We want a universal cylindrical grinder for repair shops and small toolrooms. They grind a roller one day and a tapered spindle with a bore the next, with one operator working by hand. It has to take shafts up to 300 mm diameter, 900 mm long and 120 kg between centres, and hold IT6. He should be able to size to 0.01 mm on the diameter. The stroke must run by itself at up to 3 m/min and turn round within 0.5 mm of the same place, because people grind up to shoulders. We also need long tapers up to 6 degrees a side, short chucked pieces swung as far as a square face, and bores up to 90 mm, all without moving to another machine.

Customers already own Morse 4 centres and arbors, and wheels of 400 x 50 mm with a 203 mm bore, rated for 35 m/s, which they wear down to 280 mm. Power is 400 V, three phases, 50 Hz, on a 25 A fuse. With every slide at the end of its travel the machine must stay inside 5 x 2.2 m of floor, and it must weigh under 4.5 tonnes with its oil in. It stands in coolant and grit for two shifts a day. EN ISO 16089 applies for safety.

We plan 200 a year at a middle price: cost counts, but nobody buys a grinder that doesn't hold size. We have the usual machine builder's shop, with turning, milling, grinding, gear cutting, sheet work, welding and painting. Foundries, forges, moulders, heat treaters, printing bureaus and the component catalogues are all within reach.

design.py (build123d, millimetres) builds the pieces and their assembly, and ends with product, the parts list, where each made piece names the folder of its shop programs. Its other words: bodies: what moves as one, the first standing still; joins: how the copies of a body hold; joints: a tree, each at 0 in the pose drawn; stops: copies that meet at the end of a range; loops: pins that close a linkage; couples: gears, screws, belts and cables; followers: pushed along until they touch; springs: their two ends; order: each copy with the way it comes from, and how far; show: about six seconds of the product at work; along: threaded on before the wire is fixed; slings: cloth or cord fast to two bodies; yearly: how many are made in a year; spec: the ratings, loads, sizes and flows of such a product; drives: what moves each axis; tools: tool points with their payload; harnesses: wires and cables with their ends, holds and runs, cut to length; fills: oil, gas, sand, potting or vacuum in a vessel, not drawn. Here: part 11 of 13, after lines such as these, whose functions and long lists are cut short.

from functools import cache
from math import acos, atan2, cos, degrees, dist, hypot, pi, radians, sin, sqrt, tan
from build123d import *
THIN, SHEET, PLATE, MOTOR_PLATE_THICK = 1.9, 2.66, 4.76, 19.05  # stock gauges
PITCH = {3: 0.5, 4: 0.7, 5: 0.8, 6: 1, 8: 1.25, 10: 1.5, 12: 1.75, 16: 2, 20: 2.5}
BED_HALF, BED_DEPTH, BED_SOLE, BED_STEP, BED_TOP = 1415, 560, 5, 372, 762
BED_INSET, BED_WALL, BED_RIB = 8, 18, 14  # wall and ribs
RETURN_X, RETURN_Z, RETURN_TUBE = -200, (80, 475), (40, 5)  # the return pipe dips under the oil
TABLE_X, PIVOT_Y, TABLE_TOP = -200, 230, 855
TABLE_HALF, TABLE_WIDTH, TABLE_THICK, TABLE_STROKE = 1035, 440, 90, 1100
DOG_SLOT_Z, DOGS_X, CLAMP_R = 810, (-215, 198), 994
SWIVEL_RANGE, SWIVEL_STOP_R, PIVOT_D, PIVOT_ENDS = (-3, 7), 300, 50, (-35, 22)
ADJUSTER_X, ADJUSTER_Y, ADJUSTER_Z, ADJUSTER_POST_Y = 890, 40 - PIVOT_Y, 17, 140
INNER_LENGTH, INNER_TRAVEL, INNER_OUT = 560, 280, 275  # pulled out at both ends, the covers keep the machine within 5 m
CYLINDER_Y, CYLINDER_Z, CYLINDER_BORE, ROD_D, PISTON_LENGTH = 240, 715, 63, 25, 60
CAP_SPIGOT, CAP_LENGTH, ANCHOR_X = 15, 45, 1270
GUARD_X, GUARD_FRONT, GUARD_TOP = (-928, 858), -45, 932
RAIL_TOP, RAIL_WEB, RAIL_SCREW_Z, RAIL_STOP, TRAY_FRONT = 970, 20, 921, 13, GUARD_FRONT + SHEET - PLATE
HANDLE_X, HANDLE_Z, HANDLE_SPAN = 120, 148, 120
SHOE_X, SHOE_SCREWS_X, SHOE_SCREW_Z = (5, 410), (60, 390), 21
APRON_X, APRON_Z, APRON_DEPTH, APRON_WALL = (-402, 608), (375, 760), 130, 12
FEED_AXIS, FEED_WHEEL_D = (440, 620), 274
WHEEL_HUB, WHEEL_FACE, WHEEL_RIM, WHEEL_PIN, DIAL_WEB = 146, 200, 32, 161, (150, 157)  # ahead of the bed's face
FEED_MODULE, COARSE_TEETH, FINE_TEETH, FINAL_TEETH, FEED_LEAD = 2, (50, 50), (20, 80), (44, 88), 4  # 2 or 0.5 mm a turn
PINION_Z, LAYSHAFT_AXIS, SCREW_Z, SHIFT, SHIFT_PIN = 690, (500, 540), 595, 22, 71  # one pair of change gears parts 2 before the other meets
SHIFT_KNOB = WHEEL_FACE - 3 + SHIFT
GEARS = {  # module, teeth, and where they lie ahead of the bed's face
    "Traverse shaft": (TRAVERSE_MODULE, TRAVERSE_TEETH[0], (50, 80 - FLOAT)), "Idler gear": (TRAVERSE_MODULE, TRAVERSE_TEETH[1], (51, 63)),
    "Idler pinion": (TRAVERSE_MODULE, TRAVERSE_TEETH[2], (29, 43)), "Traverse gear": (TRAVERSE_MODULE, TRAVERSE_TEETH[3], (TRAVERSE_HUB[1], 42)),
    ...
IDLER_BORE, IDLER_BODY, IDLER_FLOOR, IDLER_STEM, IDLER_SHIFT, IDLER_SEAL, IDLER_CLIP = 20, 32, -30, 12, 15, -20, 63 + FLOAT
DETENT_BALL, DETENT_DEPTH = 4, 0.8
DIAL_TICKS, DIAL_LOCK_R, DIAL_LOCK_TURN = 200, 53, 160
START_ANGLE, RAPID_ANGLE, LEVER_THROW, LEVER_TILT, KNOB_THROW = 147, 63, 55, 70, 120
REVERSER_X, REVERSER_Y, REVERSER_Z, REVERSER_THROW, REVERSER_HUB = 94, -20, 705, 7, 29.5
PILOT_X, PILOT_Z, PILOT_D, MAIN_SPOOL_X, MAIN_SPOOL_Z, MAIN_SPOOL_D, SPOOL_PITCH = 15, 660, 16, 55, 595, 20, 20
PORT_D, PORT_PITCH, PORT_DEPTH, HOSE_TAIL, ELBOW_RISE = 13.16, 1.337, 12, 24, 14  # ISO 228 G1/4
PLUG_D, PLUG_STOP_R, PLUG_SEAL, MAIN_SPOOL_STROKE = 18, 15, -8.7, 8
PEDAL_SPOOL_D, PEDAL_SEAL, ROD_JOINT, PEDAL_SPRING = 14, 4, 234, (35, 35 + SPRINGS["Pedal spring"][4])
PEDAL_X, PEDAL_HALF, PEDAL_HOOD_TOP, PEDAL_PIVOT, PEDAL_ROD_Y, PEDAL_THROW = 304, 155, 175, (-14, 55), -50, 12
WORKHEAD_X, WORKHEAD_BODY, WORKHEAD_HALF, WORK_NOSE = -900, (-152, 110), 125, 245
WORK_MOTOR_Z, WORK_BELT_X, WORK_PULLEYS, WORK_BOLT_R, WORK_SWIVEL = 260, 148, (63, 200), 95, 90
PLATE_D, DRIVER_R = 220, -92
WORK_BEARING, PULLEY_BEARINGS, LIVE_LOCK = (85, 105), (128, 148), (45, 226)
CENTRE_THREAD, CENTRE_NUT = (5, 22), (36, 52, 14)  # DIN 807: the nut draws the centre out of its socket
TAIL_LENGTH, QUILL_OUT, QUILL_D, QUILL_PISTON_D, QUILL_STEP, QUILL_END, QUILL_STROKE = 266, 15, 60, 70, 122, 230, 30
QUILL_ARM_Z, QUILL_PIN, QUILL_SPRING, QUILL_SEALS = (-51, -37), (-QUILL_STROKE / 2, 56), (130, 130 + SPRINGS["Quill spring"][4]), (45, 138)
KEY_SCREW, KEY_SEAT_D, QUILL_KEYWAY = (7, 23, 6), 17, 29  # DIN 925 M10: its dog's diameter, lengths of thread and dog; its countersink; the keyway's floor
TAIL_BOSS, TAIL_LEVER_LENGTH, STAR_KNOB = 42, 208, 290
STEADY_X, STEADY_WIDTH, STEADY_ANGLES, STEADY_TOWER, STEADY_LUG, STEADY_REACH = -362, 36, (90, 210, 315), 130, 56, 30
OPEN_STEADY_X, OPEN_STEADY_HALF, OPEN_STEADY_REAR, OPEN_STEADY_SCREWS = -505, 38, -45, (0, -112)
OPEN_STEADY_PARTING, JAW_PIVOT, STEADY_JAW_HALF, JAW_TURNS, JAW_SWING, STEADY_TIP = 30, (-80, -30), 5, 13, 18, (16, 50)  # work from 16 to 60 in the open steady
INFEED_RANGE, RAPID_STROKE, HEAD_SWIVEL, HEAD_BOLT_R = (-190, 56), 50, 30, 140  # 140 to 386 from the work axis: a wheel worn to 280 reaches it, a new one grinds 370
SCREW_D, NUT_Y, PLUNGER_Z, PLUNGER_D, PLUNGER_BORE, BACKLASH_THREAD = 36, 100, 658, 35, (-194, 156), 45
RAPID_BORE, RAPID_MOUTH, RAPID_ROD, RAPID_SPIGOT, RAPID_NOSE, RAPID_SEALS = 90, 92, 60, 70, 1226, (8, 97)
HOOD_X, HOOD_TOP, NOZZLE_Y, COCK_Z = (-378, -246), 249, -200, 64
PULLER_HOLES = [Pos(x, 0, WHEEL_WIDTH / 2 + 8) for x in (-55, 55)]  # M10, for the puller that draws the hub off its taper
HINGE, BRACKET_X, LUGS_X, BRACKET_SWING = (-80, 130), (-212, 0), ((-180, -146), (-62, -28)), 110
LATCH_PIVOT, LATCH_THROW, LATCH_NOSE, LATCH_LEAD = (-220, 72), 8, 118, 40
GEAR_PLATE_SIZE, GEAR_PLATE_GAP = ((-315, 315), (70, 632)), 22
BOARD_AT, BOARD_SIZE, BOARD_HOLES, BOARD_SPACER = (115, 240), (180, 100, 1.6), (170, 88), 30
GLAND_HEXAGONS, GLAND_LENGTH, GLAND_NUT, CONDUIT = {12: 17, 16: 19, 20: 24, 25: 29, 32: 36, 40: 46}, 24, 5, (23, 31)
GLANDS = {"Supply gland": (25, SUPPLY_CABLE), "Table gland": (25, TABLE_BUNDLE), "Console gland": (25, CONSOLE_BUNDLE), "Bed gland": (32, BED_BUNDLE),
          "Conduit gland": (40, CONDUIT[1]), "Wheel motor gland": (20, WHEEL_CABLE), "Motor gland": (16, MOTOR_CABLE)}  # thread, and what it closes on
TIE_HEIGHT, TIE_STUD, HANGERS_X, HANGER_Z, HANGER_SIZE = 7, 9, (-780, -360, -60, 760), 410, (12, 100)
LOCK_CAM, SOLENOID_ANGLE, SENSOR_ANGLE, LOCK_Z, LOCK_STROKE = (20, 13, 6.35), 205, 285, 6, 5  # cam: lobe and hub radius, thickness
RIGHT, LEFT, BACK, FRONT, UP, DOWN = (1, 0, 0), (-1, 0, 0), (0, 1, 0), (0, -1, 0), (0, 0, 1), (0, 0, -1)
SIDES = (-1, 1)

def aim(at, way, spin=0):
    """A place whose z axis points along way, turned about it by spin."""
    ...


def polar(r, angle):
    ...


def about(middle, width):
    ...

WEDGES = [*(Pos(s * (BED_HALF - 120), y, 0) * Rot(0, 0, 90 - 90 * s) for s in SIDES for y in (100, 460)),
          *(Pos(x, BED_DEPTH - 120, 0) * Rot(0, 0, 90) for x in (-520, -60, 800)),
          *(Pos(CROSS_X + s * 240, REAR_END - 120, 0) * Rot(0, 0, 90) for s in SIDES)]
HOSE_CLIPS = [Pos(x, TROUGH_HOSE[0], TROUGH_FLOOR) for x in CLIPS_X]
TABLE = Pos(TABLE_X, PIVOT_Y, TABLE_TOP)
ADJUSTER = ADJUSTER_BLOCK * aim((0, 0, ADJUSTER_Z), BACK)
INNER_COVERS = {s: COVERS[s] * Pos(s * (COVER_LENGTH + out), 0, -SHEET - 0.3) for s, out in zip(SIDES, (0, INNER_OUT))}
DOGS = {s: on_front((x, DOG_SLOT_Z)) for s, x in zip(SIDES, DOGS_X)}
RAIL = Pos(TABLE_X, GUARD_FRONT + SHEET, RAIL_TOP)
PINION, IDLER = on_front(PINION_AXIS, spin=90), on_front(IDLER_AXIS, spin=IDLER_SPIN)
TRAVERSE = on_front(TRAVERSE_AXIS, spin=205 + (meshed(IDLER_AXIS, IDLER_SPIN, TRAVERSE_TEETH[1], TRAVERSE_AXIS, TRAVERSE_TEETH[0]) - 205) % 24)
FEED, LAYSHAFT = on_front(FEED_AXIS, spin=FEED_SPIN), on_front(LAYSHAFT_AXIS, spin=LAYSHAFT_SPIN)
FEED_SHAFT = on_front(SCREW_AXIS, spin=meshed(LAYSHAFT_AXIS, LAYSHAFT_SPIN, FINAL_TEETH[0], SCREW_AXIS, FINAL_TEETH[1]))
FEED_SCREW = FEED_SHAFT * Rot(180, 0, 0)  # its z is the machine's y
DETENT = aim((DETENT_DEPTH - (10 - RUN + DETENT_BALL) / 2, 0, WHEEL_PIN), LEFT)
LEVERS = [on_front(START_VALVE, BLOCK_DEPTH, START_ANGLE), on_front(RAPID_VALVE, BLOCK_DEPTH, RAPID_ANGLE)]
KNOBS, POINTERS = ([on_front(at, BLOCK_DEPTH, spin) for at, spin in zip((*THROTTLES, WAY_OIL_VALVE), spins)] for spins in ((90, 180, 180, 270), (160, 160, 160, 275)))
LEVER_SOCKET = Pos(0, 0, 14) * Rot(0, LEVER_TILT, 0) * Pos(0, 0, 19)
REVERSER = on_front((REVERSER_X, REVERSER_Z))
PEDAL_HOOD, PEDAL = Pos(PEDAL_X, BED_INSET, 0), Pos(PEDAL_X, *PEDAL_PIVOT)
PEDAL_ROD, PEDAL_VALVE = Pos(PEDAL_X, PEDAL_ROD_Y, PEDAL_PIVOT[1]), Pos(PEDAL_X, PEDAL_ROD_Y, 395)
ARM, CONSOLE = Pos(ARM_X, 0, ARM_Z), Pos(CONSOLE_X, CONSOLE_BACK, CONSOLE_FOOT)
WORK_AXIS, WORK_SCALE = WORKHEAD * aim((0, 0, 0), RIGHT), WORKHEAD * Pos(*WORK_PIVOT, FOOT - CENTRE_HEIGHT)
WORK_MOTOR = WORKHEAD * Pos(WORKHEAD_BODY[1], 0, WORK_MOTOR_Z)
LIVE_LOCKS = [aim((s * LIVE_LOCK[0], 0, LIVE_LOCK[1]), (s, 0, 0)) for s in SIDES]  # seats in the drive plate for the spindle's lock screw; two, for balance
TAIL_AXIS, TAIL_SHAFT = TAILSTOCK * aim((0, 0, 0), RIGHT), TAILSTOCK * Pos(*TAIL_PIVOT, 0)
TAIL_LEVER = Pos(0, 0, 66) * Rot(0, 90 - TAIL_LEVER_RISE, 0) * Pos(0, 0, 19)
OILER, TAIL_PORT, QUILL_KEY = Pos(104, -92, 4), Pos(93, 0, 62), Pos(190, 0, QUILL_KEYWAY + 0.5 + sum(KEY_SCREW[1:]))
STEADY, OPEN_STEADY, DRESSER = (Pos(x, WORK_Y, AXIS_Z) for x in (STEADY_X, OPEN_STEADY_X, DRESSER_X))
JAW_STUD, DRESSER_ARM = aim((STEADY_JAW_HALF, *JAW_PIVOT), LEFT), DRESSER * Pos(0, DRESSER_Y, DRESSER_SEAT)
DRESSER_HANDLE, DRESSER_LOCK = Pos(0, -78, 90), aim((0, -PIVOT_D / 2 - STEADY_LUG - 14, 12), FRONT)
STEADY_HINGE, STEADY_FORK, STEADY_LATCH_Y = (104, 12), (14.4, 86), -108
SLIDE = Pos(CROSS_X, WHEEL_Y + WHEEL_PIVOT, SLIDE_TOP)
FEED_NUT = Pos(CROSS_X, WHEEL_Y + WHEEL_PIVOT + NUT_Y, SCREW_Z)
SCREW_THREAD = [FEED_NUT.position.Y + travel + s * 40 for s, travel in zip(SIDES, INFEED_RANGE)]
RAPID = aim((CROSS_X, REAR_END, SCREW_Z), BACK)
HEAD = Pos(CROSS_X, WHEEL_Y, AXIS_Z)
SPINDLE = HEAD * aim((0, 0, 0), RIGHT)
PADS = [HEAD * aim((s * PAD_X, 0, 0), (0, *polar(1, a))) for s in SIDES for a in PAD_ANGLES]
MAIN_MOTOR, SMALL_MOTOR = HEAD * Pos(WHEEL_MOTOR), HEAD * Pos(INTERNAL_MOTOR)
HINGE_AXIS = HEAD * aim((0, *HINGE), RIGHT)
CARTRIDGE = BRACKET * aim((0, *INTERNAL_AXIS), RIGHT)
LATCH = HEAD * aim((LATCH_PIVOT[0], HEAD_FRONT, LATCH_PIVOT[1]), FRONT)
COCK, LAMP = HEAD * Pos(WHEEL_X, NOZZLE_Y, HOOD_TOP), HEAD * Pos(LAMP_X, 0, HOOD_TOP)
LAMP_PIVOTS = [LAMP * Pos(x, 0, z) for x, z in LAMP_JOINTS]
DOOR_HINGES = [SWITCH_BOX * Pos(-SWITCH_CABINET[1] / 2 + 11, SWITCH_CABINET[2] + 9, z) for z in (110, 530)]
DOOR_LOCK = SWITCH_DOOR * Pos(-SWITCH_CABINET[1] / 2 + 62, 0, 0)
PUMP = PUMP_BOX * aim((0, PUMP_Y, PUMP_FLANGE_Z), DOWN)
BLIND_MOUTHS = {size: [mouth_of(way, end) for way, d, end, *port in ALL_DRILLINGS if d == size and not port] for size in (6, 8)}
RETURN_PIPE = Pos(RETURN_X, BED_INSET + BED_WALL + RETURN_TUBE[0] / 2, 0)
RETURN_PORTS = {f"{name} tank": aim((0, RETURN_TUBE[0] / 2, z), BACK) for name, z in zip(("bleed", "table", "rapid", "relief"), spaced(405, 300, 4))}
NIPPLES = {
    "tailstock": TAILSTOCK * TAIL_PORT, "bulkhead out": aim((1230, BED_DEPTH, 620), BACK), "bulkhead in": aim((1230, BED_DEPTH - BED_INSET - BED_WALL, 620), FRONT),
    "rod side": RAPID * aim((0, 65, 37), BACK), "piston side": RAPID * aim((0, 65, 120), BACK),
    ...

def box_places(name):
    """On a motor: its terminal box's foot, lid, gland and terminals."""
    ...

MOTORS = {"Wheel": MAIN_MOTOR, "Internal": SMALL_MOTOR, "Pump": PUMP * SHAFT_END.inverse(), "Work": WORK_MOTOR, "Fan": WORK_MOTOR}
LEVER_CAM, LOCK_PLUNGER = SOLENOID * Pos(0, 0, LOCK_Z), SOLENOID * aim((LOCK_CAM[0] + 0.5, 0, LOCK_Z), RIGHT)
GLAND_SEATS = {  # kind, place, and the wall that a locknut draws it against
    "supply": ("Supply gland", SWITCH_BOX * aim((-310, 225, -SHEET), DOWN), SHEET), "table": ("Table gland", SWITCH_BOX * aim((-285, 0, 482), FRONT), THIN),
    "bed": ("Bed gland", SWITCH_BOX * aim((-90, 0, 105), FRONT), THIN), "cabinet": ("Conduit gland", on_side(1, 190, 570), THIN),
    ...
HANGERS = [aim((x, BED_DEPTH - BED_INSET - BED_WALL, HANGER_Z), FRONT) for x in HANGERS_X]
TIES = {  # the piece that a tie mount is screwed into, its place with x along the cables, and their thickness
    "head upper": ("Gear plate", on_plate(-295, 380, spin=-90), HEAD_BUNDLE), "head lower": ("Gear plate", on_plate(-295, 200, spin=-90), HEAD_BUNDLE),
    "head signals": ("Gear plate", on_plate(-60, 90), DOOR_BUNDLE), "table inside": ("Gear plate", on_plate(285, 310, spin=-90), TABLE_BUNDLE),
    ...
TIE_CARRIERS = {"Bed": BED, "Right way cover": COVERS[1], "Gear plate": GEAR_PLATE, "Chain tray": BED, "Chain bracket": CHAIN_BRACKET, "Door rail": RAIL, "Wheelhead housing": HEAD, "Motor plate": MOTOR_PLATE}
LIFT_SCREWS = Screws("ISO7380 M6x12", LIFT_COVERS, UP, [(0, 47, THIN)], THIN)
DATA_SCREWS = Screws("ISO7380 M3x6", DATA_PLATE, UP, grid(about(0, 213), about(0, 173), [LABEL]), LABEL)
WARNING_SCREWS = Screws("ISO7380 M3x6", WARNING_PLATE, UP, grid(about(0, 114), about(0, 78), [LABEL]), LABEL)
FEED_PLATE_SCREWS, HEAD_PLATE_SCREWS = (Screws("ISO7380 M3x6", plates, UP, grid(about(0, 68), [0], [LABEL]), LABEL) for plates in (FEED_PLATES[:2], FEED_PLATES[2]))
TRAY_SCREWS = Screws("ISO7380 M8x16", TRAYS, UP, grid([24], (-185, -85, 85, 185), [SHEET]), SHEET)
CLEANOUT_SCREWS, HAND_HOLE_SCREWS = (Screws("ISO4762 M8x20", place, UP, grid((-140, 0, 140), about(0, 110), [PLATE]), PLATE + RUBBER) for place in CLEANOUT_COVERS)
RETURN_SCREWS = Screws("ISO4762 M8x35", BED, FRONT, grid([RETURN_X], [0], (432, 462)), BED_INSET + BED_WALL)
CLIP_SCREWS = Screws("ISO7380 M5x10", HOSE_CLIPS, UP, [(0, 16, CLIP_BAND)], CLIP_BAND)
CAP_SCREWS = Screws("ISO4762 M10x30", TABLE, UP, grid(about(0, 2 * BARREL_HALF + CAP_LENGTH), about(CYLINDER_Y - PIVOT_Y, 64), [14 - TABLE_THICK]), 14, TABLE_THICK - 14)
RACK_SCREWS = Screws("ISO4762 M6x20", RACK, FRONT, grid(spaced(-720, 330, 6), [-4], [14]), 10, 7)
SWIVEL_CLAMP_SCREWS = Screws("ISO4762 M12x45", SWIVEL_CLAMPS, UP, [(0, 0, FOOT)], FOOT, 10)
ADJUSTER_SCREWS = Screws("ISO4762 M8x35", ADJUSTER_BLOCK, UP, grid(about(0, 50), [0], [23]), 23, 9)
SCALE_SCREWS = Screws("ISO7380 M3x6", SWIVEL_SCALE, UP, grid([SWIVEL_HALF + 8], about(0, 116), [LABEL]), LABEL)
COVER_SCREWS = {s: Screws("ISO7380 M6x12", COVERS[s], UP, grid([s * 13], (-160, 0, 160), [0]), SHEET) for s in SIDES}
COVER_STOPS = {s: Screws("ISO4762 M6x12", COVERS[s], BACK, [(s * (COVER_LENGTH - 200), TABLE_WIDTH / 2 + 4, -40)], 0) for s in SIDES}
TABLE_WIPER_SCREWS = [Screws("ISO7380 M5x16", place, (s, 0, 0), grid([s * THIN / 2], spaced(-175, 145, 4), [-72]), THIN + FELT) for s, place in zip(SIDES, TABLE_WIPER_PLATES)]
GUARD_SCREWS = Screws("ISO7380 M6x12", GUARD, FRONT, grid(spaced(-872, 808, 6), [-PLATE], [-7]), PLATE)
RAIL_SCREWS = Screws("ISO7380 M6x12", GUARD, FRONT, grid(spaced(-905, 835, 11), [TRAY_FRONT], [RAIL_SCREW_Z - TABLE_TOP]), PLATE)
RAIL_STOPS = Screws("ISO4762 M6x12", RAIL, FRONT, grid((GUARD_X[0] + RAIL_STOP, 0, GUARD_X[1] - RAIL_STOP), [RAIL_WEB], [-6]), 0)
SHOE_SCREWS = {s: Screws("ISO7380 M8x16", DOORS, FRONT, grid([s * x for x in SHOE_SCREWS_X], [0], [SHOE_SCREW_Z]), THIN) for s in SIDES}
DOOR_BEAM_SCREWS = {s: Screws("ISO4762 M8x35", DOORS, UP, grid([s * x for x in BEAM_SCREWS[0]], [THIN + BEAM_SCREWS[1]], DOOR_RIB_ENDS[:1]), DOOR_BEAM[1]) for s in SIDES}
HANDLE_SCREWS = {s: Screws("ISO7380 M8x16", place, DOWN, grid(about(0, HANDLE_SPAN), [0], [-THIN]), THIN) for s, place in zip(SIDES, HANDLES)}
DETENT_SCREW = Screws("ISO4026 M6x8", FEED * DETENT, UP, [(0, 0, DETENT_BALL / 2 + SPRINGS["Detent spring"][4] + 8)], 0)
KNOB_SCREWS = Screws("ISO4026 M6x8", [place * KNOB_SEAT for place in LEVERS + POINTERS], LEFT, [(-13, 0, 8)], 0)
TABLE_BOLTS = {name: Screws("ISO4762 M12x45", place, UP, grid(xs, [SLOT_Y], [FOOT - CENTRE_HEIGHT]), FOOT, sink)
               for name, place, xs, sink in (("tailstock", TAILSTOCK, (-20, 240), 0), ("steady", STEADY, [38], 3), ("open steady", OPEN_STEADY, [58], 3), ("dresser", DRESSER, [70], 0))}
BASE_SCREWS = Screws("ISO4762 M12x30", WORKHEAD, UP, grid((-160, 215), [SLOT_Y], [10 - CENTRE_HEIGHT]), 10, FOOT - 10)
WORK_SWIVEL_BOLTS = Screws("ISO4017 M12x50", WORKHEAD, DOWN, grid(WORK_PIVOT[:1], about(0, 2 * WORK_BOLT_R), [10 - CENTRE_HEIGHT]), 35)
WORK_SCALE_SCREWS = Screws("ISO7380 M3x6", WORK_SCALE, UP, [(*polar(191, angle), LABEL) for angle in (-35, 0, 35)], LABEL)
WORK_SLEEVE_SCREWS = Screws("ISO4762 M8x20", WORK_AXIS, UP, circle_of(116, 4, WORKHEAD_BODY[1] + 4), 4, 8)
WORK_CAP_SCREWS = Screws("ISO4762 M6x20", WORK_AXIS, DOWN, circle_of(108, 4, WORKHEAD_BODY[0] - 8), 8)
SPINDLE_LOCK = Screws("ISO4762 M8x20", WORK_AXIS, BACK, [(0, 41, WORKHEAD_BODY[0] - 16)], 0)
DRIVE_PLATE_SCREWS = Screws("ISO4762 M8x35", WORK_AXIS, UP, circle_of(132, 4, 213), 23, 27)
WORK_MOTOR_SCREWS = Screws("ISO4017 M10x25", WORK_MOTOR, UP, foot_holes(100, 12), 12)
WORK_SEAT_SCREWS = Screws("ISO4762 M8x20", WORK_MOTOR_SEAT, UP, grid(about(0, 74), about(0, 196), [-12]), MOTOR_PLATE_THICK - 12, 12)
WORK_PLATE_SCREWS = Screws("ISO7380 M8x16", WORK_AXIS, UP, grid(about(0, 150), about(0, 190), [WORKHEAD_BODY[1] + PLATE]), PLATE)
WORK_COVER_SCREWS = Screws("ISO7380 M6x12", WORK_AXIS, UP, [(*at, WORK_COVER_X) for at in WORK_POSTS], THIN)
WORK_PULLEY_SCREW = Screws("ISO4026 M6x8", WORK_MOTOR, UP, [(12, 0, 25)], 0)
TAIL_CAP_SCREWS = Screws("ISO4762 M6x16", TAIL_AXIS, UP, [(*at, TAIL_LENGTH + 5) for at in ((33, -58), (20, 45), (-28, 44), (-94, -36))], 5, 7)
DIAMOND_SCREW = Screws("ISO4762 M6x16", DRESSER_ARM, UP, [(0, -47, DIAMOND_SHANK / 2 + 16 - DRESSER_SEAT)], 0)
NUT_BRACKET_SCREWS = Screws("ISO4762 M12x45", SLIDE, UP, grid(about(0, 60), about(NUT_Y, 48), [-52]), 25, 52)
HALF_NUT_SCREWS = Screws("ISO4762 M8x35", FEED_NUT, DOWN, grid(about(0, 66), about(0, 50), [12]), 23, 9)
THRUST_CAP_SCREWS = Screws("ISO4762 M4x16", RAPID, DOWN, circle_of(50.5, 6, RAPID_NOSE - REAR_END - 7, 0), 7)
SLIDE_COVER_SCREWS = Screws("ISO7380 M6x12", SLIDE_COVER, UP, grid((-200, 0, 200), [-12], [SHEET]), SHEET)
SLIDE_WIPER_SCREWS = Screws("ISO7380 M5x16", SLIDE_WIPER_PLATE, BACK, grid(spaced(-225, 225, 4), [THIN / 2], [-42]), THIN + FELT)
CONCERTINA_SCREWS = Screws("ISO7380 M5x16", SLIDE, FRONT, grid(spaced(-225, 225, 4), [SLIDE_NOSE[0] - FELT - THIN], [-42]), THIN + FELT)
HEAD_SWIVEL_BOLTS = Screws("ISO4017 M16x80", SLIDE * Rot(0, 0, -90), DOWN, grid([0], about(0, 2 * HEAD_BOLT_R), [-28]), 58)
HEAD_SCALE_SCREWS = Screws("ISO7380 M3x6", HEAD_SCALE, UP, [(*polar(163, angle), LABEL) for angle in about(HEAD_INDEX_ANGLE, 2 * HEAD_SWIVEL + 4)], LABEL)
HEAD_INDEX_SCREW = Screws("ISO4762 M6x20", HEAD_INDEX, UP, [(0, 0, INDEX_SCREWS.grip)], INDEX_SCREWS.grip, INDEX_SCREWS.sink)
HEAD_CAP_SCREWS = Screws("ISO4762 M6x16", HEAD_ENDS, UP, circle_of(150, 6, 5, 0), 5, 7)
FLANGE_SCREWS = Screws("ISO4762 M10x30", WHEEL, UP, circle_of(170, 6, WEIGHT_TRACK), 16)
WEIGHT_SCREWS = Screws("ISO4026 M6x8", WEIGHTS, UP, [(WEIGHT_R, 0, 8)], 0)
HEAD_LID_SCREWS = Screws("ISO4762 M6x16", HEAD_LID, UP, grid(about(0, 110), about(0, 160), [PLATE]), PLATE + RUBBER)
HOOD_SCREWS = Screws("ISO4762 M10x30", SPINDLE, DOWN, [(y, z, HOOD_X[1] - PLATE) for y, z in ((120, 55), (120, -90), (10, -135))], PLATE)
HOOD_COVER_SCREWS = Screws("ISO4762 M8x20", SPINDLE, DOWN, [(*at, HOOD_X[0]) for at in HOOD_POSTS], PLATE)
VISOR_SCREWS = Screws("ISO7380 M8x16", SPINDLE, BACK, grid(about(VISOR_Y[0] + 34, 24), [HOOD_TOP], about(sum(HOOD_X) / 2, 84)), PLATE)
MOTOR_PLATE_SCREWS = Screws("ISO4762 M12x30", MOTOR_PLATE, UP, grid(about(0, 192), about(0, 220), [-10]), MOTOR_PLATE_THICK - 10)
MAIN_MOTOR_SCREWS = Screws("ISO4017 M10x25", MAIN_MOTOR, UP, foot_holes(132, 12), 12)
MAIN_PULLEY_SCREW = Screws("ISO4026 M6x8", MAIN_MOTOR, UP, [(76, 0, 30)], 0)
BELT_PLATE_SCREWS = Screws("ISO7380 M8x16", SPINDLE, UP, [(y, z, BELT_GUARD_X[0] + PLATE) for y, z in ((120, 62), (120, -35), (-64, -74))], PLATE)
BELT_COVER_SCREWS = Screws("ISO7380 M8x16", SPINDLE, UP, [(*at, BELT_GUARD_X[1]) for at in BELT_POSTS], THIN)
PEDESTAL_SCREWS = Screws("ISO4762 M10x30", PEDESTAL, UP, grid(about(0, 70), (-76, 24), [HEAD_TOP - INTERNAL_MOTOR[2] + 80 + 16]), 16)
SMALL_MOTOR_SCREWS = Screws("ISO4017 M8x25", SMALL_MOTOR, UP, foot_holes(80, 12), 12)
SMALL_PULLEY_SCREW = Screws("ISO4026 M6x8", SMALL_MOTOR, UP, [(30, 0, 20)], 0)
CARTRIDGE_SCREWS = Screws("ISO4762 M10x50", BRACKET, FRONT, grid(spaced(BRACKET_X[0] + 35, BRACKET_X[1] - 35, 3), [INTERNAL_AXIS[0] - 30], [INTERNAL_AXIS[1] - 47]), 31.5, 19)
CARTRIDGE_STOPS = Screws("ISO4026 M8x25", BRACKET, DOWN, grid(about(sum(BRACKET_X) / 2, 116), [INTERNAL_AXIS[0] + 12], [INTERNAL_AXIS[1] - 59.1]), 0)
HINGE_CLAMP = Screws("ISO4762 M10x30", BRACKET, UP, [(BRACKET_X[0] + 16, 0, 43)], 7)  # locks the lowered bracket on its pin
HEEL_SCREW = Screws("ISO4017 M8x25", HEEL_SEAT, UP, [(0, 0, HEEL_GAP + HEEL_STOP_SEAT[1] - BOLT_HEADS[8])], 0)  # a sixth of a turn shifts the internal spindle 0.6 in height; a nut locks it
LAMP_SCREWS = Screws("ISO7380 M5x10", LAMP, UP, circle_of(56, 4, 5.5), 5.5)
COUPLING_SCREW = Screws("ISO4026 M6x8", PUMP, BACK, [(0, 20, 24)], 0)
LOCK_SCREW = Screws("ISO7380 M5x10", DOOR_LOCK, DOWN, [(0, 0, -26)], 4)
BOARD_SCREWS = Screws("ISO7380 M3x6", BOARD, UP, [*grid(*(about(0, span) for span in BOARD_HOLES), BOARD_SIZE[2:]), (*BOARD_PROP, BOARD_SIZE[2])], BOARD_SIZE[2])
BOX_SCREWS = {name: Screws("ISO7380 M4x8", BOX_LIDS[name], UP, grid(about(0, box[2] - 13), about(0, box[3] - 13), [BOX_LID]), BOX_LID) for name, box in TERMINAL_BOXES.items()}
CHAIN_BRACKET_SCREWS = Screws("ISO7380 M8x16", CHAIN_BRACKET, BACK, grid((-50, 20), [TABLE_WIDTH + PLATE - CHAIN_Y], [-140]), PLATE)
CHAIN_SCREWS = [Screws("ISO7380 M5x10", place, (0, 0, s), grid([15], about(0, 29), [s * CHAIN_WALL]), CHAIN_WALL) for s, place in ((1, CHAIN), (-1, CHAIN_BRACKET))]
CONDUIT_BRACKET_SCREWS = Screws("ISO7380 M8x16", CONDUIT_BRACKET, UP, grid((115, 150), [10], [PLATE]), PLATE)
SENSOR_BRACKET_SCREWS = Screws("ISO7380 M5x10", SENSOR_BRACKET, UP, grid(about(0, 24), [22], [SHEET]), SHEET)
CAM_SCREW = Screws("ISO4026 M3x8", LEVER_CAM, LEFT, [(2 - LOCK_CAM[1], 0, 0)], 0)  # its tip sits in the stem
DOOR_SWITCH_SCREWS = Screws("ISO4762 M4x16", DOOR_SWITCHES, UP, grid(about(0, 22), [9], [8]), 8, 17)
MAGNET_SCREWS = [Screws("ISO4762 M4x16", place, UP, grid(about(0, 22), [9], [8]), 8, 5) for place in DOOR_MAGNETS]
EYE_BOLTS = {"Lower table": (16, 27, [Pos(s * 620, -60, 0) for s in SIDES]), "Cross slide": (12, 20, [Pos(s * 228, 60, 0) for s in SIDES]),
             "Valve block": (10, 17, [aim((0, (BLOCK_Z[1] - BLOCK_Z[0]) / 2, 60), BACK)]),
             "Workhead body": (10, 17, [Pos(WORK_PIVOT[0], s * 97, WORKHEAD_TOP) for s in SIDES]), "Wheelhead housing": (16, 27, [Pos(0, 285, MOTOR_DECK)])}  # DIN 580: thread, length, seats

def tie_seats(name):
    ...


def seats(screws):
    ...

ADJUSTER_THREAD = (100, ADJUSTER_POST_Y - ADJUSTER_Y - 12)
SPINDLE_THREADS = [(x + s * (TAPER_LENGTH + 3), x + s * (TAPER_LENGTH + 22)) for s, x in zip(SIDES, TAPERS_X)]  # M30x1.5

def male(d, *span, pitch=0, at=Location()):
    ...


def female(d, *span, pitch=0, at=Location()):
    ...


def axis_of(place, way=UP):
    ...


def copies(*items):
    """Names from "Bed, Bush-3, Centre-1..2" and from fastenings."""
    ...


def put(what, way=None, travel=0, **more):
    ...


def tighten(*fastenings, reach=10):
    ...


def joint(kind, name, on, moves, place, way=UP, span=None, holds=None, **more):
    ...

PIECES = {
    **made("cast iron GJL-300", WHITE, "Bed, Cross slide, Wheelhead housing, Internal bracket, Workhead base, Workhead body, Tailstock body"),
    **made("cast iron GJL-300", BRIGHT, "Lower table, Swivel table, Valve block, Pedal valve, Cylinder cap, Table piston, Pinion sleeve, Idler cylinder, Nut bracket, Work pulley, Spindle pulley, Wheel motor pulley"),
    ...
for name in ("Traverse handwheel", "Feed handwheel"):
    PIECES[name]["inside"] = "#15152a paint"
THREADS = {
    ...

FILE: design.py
    "Table piston": [female(20, s * PISTON_LENGTH / 2, s * 9, pitch=1.5) for s in SIDES],
    "Piston rod": [male(20, -3, -16, pitch=1.5), male(20, ANCHOR_X - PISTON_LENGTH / 2 + 20, ANCHOR_X - PISTON_LENGTH / 2 + 48)],
    "Adjuster screw": [male(16, *ADJUSTER_THREAD)], "Adjuster nut": [female(16, -15, 15, at=aim((0, 0, ADJUSTER_Z), BACK))],
    "Left dog": [female(8, -22, 36, at=aim((0, -16, 18), RIGHT))], "Right dog": [female(8, -22, 36, at=aim((0, -16, 18), LEFT))], "Dog screw": [male(8, -2, -68)],
    "T-nut 14": [female(12, -6.5, -22.5)], "T-nut 10": [female(8, -4.5, -16.5)], "Clamp lever": [male(8, 0, -42)],
    "Door handle": [female(8, 0, 16, at=Pos(x, 0, 0)) for x in about(0, HANDLE_SPAN)],

    "Shift rod": [male(6, SHIFT_KNOB + 2, SHIFT_KNOB + 9)], "Shift knob": [female(6, 0, 11)],
    "Bleed valve": [male(16, 0, -20, pitch=1.5)], "Crank handle": [male(10, 0, -14)], "Handwheel pin": [female(4, 16, 10)],
    "Reverser stud": [male(10, 0, -15)], "Latch stud": [male(8, 0, -12)],
    "Thumb screw": [male(8, WHEEL_FACE - 17, DIAL_WEB[1])],
    "Feed handwheel": [female(10, WHEEL_FACE, WHEEL_FACE - 17, at=Pos(FEED_WHEEL_D / 2 - 18, 0, 0)), female(8, WHEEL_FACE - 22, WHEEL_FACE - WHEEL_RIM, at=Pos(polar(DIAL_LOCK_R, DIAL_LOCK_TURN)))],
    "Lever hub": [female(8, 0, -10.5, at=LEVER_SOCKET)], "Lever handle": [male(8, -2, -10)], "Pointer knob": [female(KNOB_SCREWS.d, 4, -8, at=KNOB_SCREWS.local[0])],
    "Pedal rod": [male(8, ROD_JOINT - 6, ROD_JOINT + 12)], "Pedal spool": [female(8, ROD_JOINT, ROD_JOINT + 14)],
    **{name: [male(22, 0, -16, pitch=1.5)] for name in ("Emergency stop", "Stop button", "Start button", "Selector switch", "Pilot light", "Speed dial", "Main switch", "Lock housing")},
    "Driver pin": [male(12, -3, -18)], "Drive plate": [female(12, WORK_NOSE - 5, 212, at=Pos(0, DRIVER_R, 0)), *(female(SPINDLE_LOCK.d, 0, -15, at=place) for place in LIVE_LOCKS)],
    "Centre": [male(CENTRE_NUT[0], *CENTRE_THREAD, pitch=1.5)], "Centre nut": [female(CENTRE_NUT[0], 0, CENTRE_NUT[2], pitch=1.5)],
    "Pump coupling": [female(COUPLING_SCREW.d, 0, -7, at=COUPLING_SCREW.local[0])],
    "Ring nut": [female(22, 0, 6, pitch=1.5)],
    "Main switch block": [female(22, -9, -18, pitch=1.5)], "Earth stud": [male(6, 2, 14)], "Tie mount": [male(6, 0, -TIE_STUD)],
    "Cable hanger": [male(8, -3, -14), female(6, HANGER_SIZE[1], HANGER_SIZE[1] - TIE_STUD)],
    "Board spacer": [female(3, 0, 8), male(3, BOARD_SPACER, BOARD_SPACER + 6)], "Gear plate": [female(3, SHEET, 0, at=Pos(BOARD_AT) * Pos(seat[:2])) for seat in seats(BOARD_SCREWS)],
    **{kind: [male(d, 0, -10, pitch=1.5)] for kind, (d, _) in GLANDS.items()}, **{f"Gland nut M{d}": [female(d, 0, GLAND_NUT, pitch=1.5)] for d in (16, 25, 32, 40)},
    "Console floor": [female(25, 0, -PLATE, pitch=1.5, at=CONSOLE.inverse() * GLAND_SEATS["console"][1])],
    "Bracket sensor": [male(12, -10, 29, pitch=1)], "Sensor nut": [female(12, 0, GLAND_NUT, pitch=1)],
    "Coolant nipple": [male(20.96, 0, -12, pitch=1.814)], "Coolant coupling": [female(20.96, 0, 14, pitch=1.814)],
    "Work spindle": [male(50, -WORK_BEARING[1] - 21, -140, pitch=1.5)], "Spindle locknut": [female(50, 0, 11, pitch=1.5)],
    "Pulley sleeve": [male(70, PULLEY_BEARINGS[1] + 21, PULLEY_BEARINGS[1] + 34, pitch=2)], "Pulley locknut": [female(70, 0, 12, pitch=2)],
    "Tailstock cap": [female(16, QUILL_END + QUILL_STROKE, TAIL_LENGTH + 12)], "Star knob": [female(12, 0, 22)],
    "Quill key": [male(10, 0, -KEY_SCREW[1])], "Tailstock body": [female(10, 0, -KEY_SCREW[1], at=QUILL_KEY)],
    "Pressure screw": [male(16, QUILL_SPRING[1] + 10, STAR_KNOB), male(12, STAR_KNOB + 3, STAR_KNOB + 18)],
    "Tail lever hub": [female(10, 0, -15.5, at=TAIL_LEVER)], "Tail lever": [male(10, -3, -13), male(12, TAIL_LEVER_LENGTH + 3, TAIL_LEVER_LENGTH + 20)], "Lever grip": [female(12, 0, 24)],
    **{name: [female(16, STEADY_TOWER, 66, at=aim((0, 0, 0), (0, *polar(1, a)))) for a in angles] for name,
       angles in (("Steady cap", STEADY_ANGLES[:1]), ("Steady base", STEADY_ANGLES[1:]))},
    "Backlash plunger": [female(8, 0, 12)],
    "Open steady": [female(16, STEADY_TOWER, STEADY_TOWER - 24, at=aim((0, 0, z), FRONT)) for z in OPEN_STEADY_SCREWS] + [female(8, 0, -12, at=JAW_STUD)],
    "Dresser arm": [female(10, -45, -70, at=DRESSER_LOCK), female(8, 0, -11, at=DRESSER_HANDLE)],
    "Steady screw": [male(16, STEADY_TOWER + 20, 56)], "Steady knob": [male(10, -STEADY_LUG + 6, -STEADY_LUG - 14)],
    "Feed screw": [male(SCREW_D, SCREW_THREAD[0] + 8, SCREW_THREAD[1] - 8, pitch=FEED_LEAD), male(20, RAPID_NOSE + 24, RAPID_NOSE + 36, pitch=1)], "Screw locknut": [female(20, 0, 9, pitch=1)],
    "Half nut": [female(SCREW_D, -40, 40, pitch=FEED_LEAD, at=aim((0, 0, 0), BACK))],  # the upper half of a trapezoidal thread
    "Wheelhead housing": [female(20, 94, 68, pitch=1.5, at=HEAD.inverse() * place) for place in PADS] + [female(8, 0, -12, at=HEAD.inverse() * LATCH)],
    "Pad screw": [male(20, 84, 69, pitch=1.5)], "Lock screw": [male(20, 92, 84, pitch=1.5)], "Wheel spindle": [male(30, *span, pitch=1.5) for span in SPINDLE_THREADS],  # left-hand at the wheel
    "Wheelhead lid": [female(20, 0, PLATE, pitch=1.5)], "Hood rim": [female(20.96, 0, -PLATE, pitch=1.814, at=SPINDLE.inverse() * COCK)],
    **{name: [female(d, 0, -16)] for name, d in (("Work guard post", 6), ("Belt guard post", 8), ("Hood post", 8))}, "Gear plate post": [female(6, 0, GEAR_PLATE_GAP - THIN)],
    "Wheel hub": [female(10, 0, -15, at=place) for place in PULLER_HOLES], "Wheel nut": [female(30, 0, 15, pitch=1.5)], "Filler cap": [male(20, 0, -10, pitch=1.5)],
    "Coolant cock": [male(20.96, 0, -14, pitch=1.814), female(16, -14, 4, pitch=1.5)], "Coolant nozzle": [male(16, -14, 4, pitch=1.5)],
    "Gauge": [male(PORT_D, 0, -16, pitch=PORT_PITCH)], "Gauge coupling": [female(PORT_D, -THIN, -32, pitch=PORT_PITCH)], "Lock barrel": [female(5, -25.9, -13)],
}
THREADS["Steady base"].append(female(10, 0, -14, at=Pos(0, STEADY_LATCH_Y, 0)))
for name, (d, length, places) in EYE_BOLTS.items():
    THREADS.setdefault(name, []).extend(female(d, 0, -length, at=place) for place in places)
for name in TIE_CARRIERS:
    THREADS.setdefault(name, []).extend(female(6, 0, -TIE_STUD, at=place) for place in tie_seats(name))
THREADS["Bed"] += [female(8, 0, -BED_INSET - BED_WALL, at=place) for place in HANGERS]
MOTOR_NAMES = {name: "Work motor" if name == "Fan" else f"{name} motor" for name in MOTORS}
for name, motor in MOTOR_NAMES.items():
    _, lid, gland, _ = box_places(name)
    THREADS.setdefault(motor, []).append(female(GLANDS[GLAND_SEATS[name][0]][0], 0, -4, pitch=1.5, at=gland))
    THREADS[motor] += [female(4, 0, -8, at=lid * Pos(seat[:2])) for seat in seats(BOX_SCREWS[name])]
for name, threads in THREADS.items():
    PIECES[name]["threads"] = threads


def gland_copy(name):
    kind = GLAND_SEATS[name][0]
    return f"{kind}-{[other for other, seat in GLAND_SEATS.items() if seat[0] == kind].index(name) + 1}"


def gland_nut_copy(name):
    d = GLANDS[GLAND_SEATS[name][0]][0]
    return f"Gland nut M{d}-{[other for other, (kind, _, wall) in GLAND_SEATS.items() if wall and GLANDS[kind][0] == d].index(name) + 1}"


def tie_copies(*carriers):
    return ", ".join(f"Tie mount-{k}" for k, (carrier, _, _) in enumerate(TIES.values(), 1) if carrier in carriers)


SLIDE_PLUG = f"Sealing plug 6-{len(BLIND_MOUTHS[6]) + 1}"
KNOB_NAMES, KNOB_PLUGS = ("table speed", "left dwell", "right dwell", "way oil"), copies("Throttle plug, Metering plug-1..3")
# Workhead base, tailstock, steadies and dresser slide along the table once their bolts are slack, and motor plate, pedestal and hood visor along their slots. They are
# listed at one setting, as are the steady's hinged cap, four steady screws, pressure screw, dog screws, feed dial and two of the lamp's pivots
# The energy chain rolls between bed and table, and the belts run; each is listed with one body
BODIES = {
    "frame": copies("Bed, Energy chain"),
    "table": copies("Lower table, Scupper-1..3, Rack, Cylinder barrel, Cylinder cap-1..2, Rod seal-1..2, Cylinder O-ring-2..3, Pivot pin, Slot pin-1, Swivel clamp-1..2, Dowel pin-4..5, Adjuster block, "
                    "Left way cover, Right way cover, Oil lid, Splash tray, Door rail, Adjuster post, Clinch nut-1..2, Cross pin-9..10, Table wiper-1..2, Table wiper plate-1..2",
                    CAP_SCREWS, RACK_SCREWS, SWIVEL_CLAMP_SCREWS, ADJUSTER_SCREWS, *COVER_SCREWS.values(), *COVER_STOPS.values(), GUARD_SCREWS, RAIL_SCREWS, RAIL_STOPS, *TABLE_WIPER_SCREWS,
                    "Chain bracket, Door switch-1..2", tie_copies("Right way cover", "Chain bracket", "Door rail"), CHAIN_BRACKET_SCREWS, CHAIN_SCREWS[1], DOOR_SWITCH_SCREWS),
    "left dog": copies("Left dog, Dog screw-1, Locknut M8-1, Clamp lever-1, T-nut 10-1"),
    "right dog": copies("Right dog, Dog screw-2, Locknut M8-2, Clamp lever-2, T-nut 10-2"),
    "left inner cover": copies("Left inner cover"),
    "right inner cover": copies("Right inner cover"),
    "left door": copies("Left door, Door rib-1..2, Door beam-1, Left door shoe, Window gasket-1, Window-1, Door handle-1, Door magnet-1", SHOE_SCREWS[-1], DOOR_BEAM_SCREWS[-1], HANDLE_SCREWS[-1], MAGNET_SCREWS[0]),
    "right door": copies("Right door, Door rib-3..4, Door beam-2, Right door shoe, Window gasket-2, Window-2, Door handle-2, Door magnet-2", SHOE_SCREWS[1], DOOR_BEAM_SCREWS[1], HANDLE_SCREWS[1], MAGNET_SCREWS[1]),
    "swivel table": copies("Swivel table, Swivel scale, T-nut 14-1..7, Workhead base, Workhead scale, Tailstock body, Tailstock cap, Pressure screw, Star knob, Hose nipple-1, Oiler, Quill key, "
                           "Steady base, Steady cap, Dowel pin-3, Steady knob-1, Steady screw-1..4, Steady tip-1..4, Steady locknut-1..5, Open steady, Latch stud-2, Dresser stand, Pivot pin-2",
                           SCALE_SCREWS, BASE_SCREWS, WORK_SCALE_SCREWS, *TABLE_BOLTS.values(), TAIL_CAP_SCREWS),
    "jaw screw": copies("Steady screw-5, Steady tip-5"),
    "steady jaw": copies("Steady jaw"),
    "dresser": copies("Dresser arm, Diamond holder, Steady knob-2, Lever handle-3", DIAMOND_SCREW),
    "adjuster screw": copies("Adjuster screw"),
    "adjuster nut": copies("Adjuster nut"),
    "workhead": copies("Workhead body, Nut M12-1..2, Work spindle, Spindle bearing-1..2, Spindle locknut, Spindle end cap, Pulley sleeve, Pulley inner ring-1..2, Pulley locknut, Centre-1, Centre nut-1, "
                       "Work motor seat, Motor shim-1..4, Work motor, Work belt-1..3, Work guard plate, Work guard post-1..8, Lower work cover, Upper work cover",
                       WORK_SWIVEL_BOLTS, WORK_SLEEVE_SCREWS, WORK_CAP_SCREWS, SPINDLE_LOCK, WORK_SEAT_SCREWS, WORK_MOTOR_SCREWS, WORK_PLATE_SCREWS, WORK_COVER_SCREWS,
                       "Work motor lid, Fan box lid", gland_copy("Work"), gland_copy("Fan"), BOX_SCREWS["Work"], BOX_SCREWS["Fan"]),
    "drive plate": copies("Work pulley, Pulley outer ring-1..2, Drive plate, Drive plate seal, Driver pin", DRIVE_PLATE_SCREWS),
    "work rotor": copies("Work motor shaft, Work motor pulley", WORK_PULLEY_SCREW),
    "quill": copies("Quill, Quill spring, Quill seal, Quill nose seal, Centre-2, Centre nut-2"),
    "tail lever": copies("Lever shaft, Quill arm, Slot pin-2, Tail lever hub, Tail lever, Lever grip, Cross pin-7..8"),
    "traverse handwheel": copies("Traverse handwheel, Traverse shaft, Crank handle-1, Cross pin-1"),
    "idler piston": copies("Idler piston, Idler seal, Idler clip, Idler washer, Idler spring"),
    "idler": copies("Idler pinion, Idler gear, Gear key-1"),
    "rack pinion": copies("Rack pinion, Traverse gear, Cross pin-2"),
    "feed handwheel": copies("Feed handwheel, Feed wheel shaft, Feed dial, Thumb screw, Crank handle-2, Handwheel pin, Detent spring", DETENT_SCREW),
    "detent": copies("Detent ball"),
    "change gear": copies("Change pinion, Change gear, Shift rod, Shift knob, Rod pin-1, Gear key-2"),
    "layshaft": copies("Layshaft, Final pinion, Fine gear, Coarse gear, Cross pin-3..5"),
    "feed shaft": copies("Feed shaft, Final gear, Cross pin-6"),
    "rapid piston": copies("Rapid piston, Rapid piston seal, Thrust cap, Screw outer ring-1..2", THRUST_CAP_SCREWS),
    "feed screw": copies("Feed screw, Screw key, Screw inner ring-1..2, Screw locknut"),
    "cross slide": copies("Cross slide, Slide cover, Nut bracket, Half nut, Backlash plunger, Latch stud-3, Slide wiper-1..2, Slide wiper plate, Feed index-2", SLIDE_PLUG,
                          NUT_BRACKET_SCREWS, HALF_NUT_SCREWS, SLIDE_COVER_SCREWS, SLIDE_WIPER_SCREWS, CONCERTINA_SCREWS, HEAD_INDEX_SCREW),
    "wheelhead": copies("Wheelhead housing, Nut M16-1..2, Bearing pad-1..6, Pad screw-1..6, Lock screw-1..6, Bearing cap-1..2, Thrust ring-1..2, Thrust wave spring, Stop pin-7..8, Spindle seal-1..2, Wheelhead lid, Filler cap, "
                        "Oil glass-2, Oil glass lens-2, Motor plate, Wheel motor, Wheel belt-1..4, Belt guard plate, Belt guard post-1..2, Belt guard, Belt guard nose-1..2, "
                        "Hood back, Hood rim, Hood visor, Hood post-1..3, Hood cover, Hood dome, Coolant cock, Coolant nozzle, Lamp foot, Hinge pin, Latch stud, Locknut M8-4, "
                        "Motor pedestal, Internal motor, Lid gasket, Drain plug, Bearing cap seal-1..2, Wheelhead scale, Feed plate-3",
                        HEAD_SWIVEL_BOLTS, HEAD_CAP_SCREWS, HEAD_LID_SCREWS, HOOD_SCREWS, HOOD_COVER_SCREWS, VISOR_SCREWS, HEEL_SCREW, MOTOR_PLATE_SCREWS, MAIN_MOTOR_SCREWS, BELT_PLATE_SCREWS,
                        BELT_COVER_SCREWS, PEDESTAL_SCREWS, SMALL_MOTOR_SCREWS, LAMP_SCREWS, HEAD_SCALE_SCREWS, HEAD_PLATE_SCREWS,
                        "Conduit bracket, Coolant nipple, Coolant coupling, Sensor bracket, Bracket sensor, Sensor nut-1..2, Wheel motor lid, Small motor lid-1",
                        *map(gland_copy, ("head", "Wheel", "Internal")), gland_nut_copy("head"), tie_copies("Wheelhead housing", "Motor plate"),
                        CONDUIT_BRACKET_SCREWS, SENSOR_BRACKET_SCREWS, BOX_SCREWS["Wheel"], BOX_SCREWS["Internal"]),
    "wheel spindle": copies("Wheel spindle, Wheel hub, Grinding wheel, Wheel flange, Wheel nut, Spindle pulley, Pulley nut, Spindle key, Blotter-1..2, Balance weight-1..3", FLANGE_SCREWS, WEIGHT_SCREWS),
    "wheel rotor": copies("Wheel motor shaft, Wheel motor pulley", MAIN_PULLEY_SCREW),
    "internal bracket": copies("Internal bracket, Bracket spring, Cartridge", CARTRIDGE_SCREWS, CARTRIDGE_STOPS, HINGE_CLAMP),
    "internal spindle": copies("Cartridge shaft"),
    "internal rotor": copies("Internal motor shaft, Flat pulley", SMALL_PULLEY_SCREW),
    "latch": copies("Bracket latch"),
    "cock handle": copies("Cock handle"),
    "lamp": copies("Lamp head"),
    "start lever": copies("Start plug, Lever hub-1, Lever handle-1", KNOB_SCREWS.names[0]),
    "rapid lever": copies("Rapid plug, Lever hub-2, Lever handle-2, Lever cam", KNOB_SCREWS.names[1], CAM_SCREW),
    "lever lock": copies("Solenoid plunger"),
    **{name: copies(KNOB_PLUGS[k], f"Pointer knob-{k + 1}", KNOB_SCREWS.names[k + 2]) for k, name in enumerate(KNOB_NAMES)},
    "reversing lever": copies("Reversing lever"),
    "pilot spool": copies("Pilot spool"),
    "reversing spool": copies("Reversing spool"),
    "pedal": copies("Pedal"),
    "pedal rod": copies("Pedal rod, Rod pin-2, Locknut M8-3, Pedal spool"),
    "pump rotor": copies("Pump motor shaft, Pump coupling, Pump shaft", COUPLING_SCREW),
    "cabinet door": copies("Cabinet door, Hinge top-1..2, Lock housing, Ring nut-10, Door seal, Earth stud-2, Toothed washer-2, Earth nut-2"),
    "door lock": copies("Lock barrel, Lock tongue", LOCK_SCREW),
}

TABLE_RANGE = about(-TABLE_X, TABLE_STROKE)
DOG_REACH, DOG_PUSH = [REVERSER_X + s * 44 - x for s, x in zip(SIDES, DOGS_X)], 7  # table travel until a dog meets the reversing lever, and on until it has thrown it
DOG_ENDS = [TABLE_X + s * (TABLE_HALF - 22) - x for s, x in zip(SIDES, DOGS_X)]
DOG_RANGES = [sorted(ends) for ends in zip(DOG_REACH, DOG_ENDS)]
DOOR_RANGES = [(0, abs(end) - RAIL_STOP - 5 - SHOE_X[1]) for end in GUARD_X]
COVER_RANGES = [(-out, INNER_TRAVEL - out) for out in (0, INNER_OUT)]
FEED_RATIOS = (-COARSE_TEETH[0] / COARSE_TEETH[1], -FINAL_TEETH[0] / FINAL_TEETH[1], -FEED_LEAD / 360)
FEED_PER_DEGREE = FEED_RATIOS[0] * FEED_RATIOS[1] * FEED_RATIOS[2]
FEED_RANGE = [travel / FEED_PER_DEGREE for travel in INFEED_RANGE[::-1]]

JOINTS = [
    joint("slide", "table", "frame", "table", TABLE, RIGHT, TABLE_RANGE, lifts_off=True, after={"left dog": -510, "right dog": 310}),
    joint("slide", "left dog", "table", "left dog", DOGS[-1], RIGHT, DOG_RANGES[0], "Left dog, Lower table"),
    joint("slide", "right dog", "table", "right dog", DOGS[1], RIGHT, DOG_RANGES[1], "Right dog, Lower table"),
    joint("hinge", "table swivel", "table", "swivel table", TABLE, UP, SWIVEL_RANGE, "Swivel clamp-2, Swivel table"),
    joint("hinge", "taper adjuster", "table", "adjuster screw", ADJUSTER),
    joint("slide", "adjuster nut", "table", "adjuster nut", TABLE * Pos(ADJUSTER_X, 0, ADJUSTER_Z), BACK),
    joint("slide", "left door", "table", "left door", RAIL, LEFT, DOOR_RANGES[0]),
    joint("slide", "right door", "table", "right door", RAIL, RIGHT, DOOR_RANGES[1]),
    joint("slide", "left inner cover", "table", "left inner cover", INNER_COVERS[-1], LEFT, COVER_RANGES[0]),
    joint("slide", "right inner cover", "table", "right inner cover", INNER_COVERS[1], RIGHT, COVER_RANGES[1]),
    joint("hinge", "workhead swivel", "swivel table", "workhead", WORK_SCALE, UP, (0, WORK_SWIVEL), "Workhead body, Workhead base"),
    joint("hinge", "work spindle", "workhead", "drive plate", WORK_AXIS * Pos(0, 0, WORK_BELT_X)),
    joint("hinge", "work motor", "workhead", "work rotor", WORK_MOTOR, RIGHT),
    joint("slide", "quill", "swivel table", "quill", TAIL_AXIS, UP, (0, QUILL_STROKE)),
    joint("hinge", "tail lever", "swivel table", "tail lever", TAIL_SHAFT, DOWN),
    joint("screw", "jaw screw", "swivel table", "jaw screw", OPEN_STEADY * Pos(0, -STEADY_TOWER, OPEN_STEADY_SCREWS[1]), BACK, (0, 360 * JAW_TURNS), pitch=PITCH[16]),
    joint("hinge", "steady jaw", "swivel table", "steady jaw", OPEN_STEADY * JAW_STUD, DOWN, (0, JAW_SWING)),
    joint("hinge", "dresser", "swivel table", "dresser", DRESSER_ARM, holds="Steady knob-2, Pivot pin-2", lifts_off=True),
    joint("hinge", "rack pinion", "frame", "rack pinion", PINION, DOWN),
    joint("slide", "handwheel release", "frame", "idler piston", IDLER, UP, (0, IDLER_SHIFT)),
    joint("hinge", "idler", "idler piston", "idler", IDLER * Pos(0, 0, GEARS["Idler gear"][2][0]), DOWN),

    joint("hinge", "traverse handwheel", "frame", "traverse handwheel", TRAVERSE * Pos(0, 0, APRON_DEPTH), DOWN),
    joint("hinge", "feed handwheel", "frame", "feed handwheel", FEED * Pos(0, 0, APRON_DEPTH), DOWN, FEED_RANGE),
    joint("slide", "fine feed", "feed handwheel", "change gear", FEED * Pos(0, 0, SHIFT_PIN), DOWN, (0, SHIFT), "Detent ball, Shift rod"),
    joint("slide", "detent", "feed handwheel", "detent", FEED * DETENT, UP, (0, DETENT_DEPTH)),
    joint("hinge", "layshaft", "frame", "layshaft", LAYSHAFT, DOWN),
    joint("hinge", "feed shaft", "frame", "feed shaft", FEED_SHAFT, DOWN),
    joint("slide", "rapid approach", "frame", "rapid piston", RAPID, DOWN, (0, RAPID_STROKE)),
    joint("hinge", "feed screw", "rapid piston", "feed screw", FEED_SCREW * Pos(0, 0, RAPID_NOSE)),
    joint("slide", "infeed", "rapid piston", "cross slide", FEED_NUT, BACK, INFEED_RANGE, lifts_off=True),
    joint("hinge", "wheelhead swivel", "cross slide", "wheelhead", SLIDE, UP, about(0, 2 * HEAD_SWIVEL), "Wheelhead housing, Cross slide"),
    joint("hinge", "wheel spindle", "wheelhead", "wheel spindle", SPINDLE),
    joint("hinge", "wheel motor", "wheelhead", "wheel rotor", MAIN_MOTOR, RIGHT),
    joint("hinge", "latch", "wheelhead", "latch", LATCH, UP, (0, LATCH_THROW)),
    joint("hinge", "internal bracket", "wheelhead", "internal bracket", HINGE_AXIS, UP, (0, BRACKET_SWING), "Bracket latch, Internal bracket", after={"latch": LATCH_THROW, "feed handwheel": FEED_RANGE[0]}),
    joint("hinge", "internal spindle", "internal bracket", "internal spindle", CARTRIDGE),
    joint("hinge", "internal motor", "wheelhead", "internal rotor", SMALL_MOTOR, RIGHT),
    joint("hinge", "coolant cock", "wheelhead", "cock handle", COCK * Pos(0, 0, COCK_Z), RIGHT, (0, 90), "Coolant cock, Cock handle"),
    joint("hinge", "lamp", "wheelhead", "lamp", LAMP_PIVOTS[1], BACK, (-30, 60), "Lamp foot, Lamp head"),
    joint("hinge", "start lever", "frame", "start lever", LEVERS[0], DOWN, (0, LEVER_THROW)),
    joint("hinge", "rapid lever", "frame", "rapid lever", LEVERS[1], UP, (0, LEVER_THROW)),
    joint("slide", "lever lock", "frame", "lever lock", LOCK_PLUNGER, DOWN, (0, LOCK_STROKE)),
    *(joint("hinge", name, "frame", name, place, DOWN, (0, KNOB_THROW)) for name, place in zip(KNOB_NAMES, KNOBS)),
    joint("hinge", "reversing lever", "frame", "reversing lever", REVERSER, UP, about(0, 2 * REVERSER_THROW), "Wave washer, Reversing lever"),
    joint("slide", "pilot spool", "frame", "pilot spool", Pos(REVERSER_X, REVERSER_Y, PILOT_Z), RIGHT),
    joint("slide", "reversing spool", "frame", "reversing spool", Pos(REVERSER_X, REVERSER_Y, MAIN_SPOOL_Z), RIGHT, about(0, 2 * MAIN_SPOOL_STROKE), "load"),  # the pilot's oil shifts it
    joint("hinge", "pedal", "frame", "pedal", PEDAL, RIGHT, (0, PEDAL_THROW)),
    joint("slide", "pedal rod", "frame", "pedal rod", PEDAL_VALVE, DOWN),
    joint("hinge", "pump", "frame", "pump rotor", PUMP),
    joint("hinge", "cabinet door", "frame", "cabinet door", DOOR_HINGES[0], UP, (0, 120), "hand", after={"door lock": 90}),
    joint("hinge", "door lock", "cabinet door", "door lock", DOOR_LOCK, UP, (0, 90), "Lock housing, Lock barrel"),
]

SEALING_PLUGS = ", ".join(f"Sealing plug {d}-1..{len(places)}" for d, places in BLIND_MOUTHS.items())


def nipple(name):
    return f"Hose nipple-{list(NIPPLES).index(name) + 1}"


def screw_in(*names):
    return [step for name in names for step in put(nipple(name), axis_of(NIPPLES[name]), 20)]


def reach_in(what, place, *turns):
    """A fitting inside the bed, brought in between the cross ways."""
    way = [(place * Pos(0, 0, 11)).position, *map(Vector, turns), *[Vector(300, 280, 440)] * (place.position.Y < BED_DEPTH), Vector(300, 860, 440), Vector(300, 860, 1000)]
    return put(what, path=[list(b - a) for a, b in zip([place.position, *way], way)])


def fit_glands(*names):
    steps = []
    for name in names:
        _, place, wall = GLAND_SEATS[name]
        steps += put(gland_copy(name), axis_of(place), 20) + (put(gland_nut_copy(name), axis_of(place, DOWN), 20) if wall else [])
    return steps


def fit_ties(*carriers):
    return [step for k, (carrier, place, _) in enumerate(TIES.values(), 1) if carrier in carriers for step in put(f"Tie mount-{k}", axis_of(place), 20)]


ORDER = [
    put(f"Levelling wedge-1..{len(WEDGES)}"), put("Bed", UP, 100),
    put("Lift cover-1..2, Data plate, Warning plate, Bush-1..2, Dowel pin-1..2", FRONT, 40), put("Oil glass-1, Oil glass lens-1", FRONT, 30),
    put("Cleanout gasket, Core plug, Drain plug-2", BACK, 20), put("Cleanout cover, Drain spout, Strainer", BACK, 160), put(f"End tray-1..2, Hose clip-1..{len(HOSE_CLIPS)}", UP, 120),
    tighten(LIFT_SCREWS, DATA_SCREWS, WARNING_SCREWS, CLEANOUT_SCREWS, TRAY_SCREWS, CLIP_SCREWS),
    put("Return pipe", path=[[0, CYLINDER_Y - RETURN_PIPE.position.Y, 0], [0, 0, BED_TOP]]), tighten(RETURN_SCREWS), fit_ties("Bed"),
    *(reach_in(nipple(name), NIPPLES[name], (RETURN_X, 280, place.position.Z), (RETURN_X, 280, 440)) for name, place in RETURN_PORTS.items()),
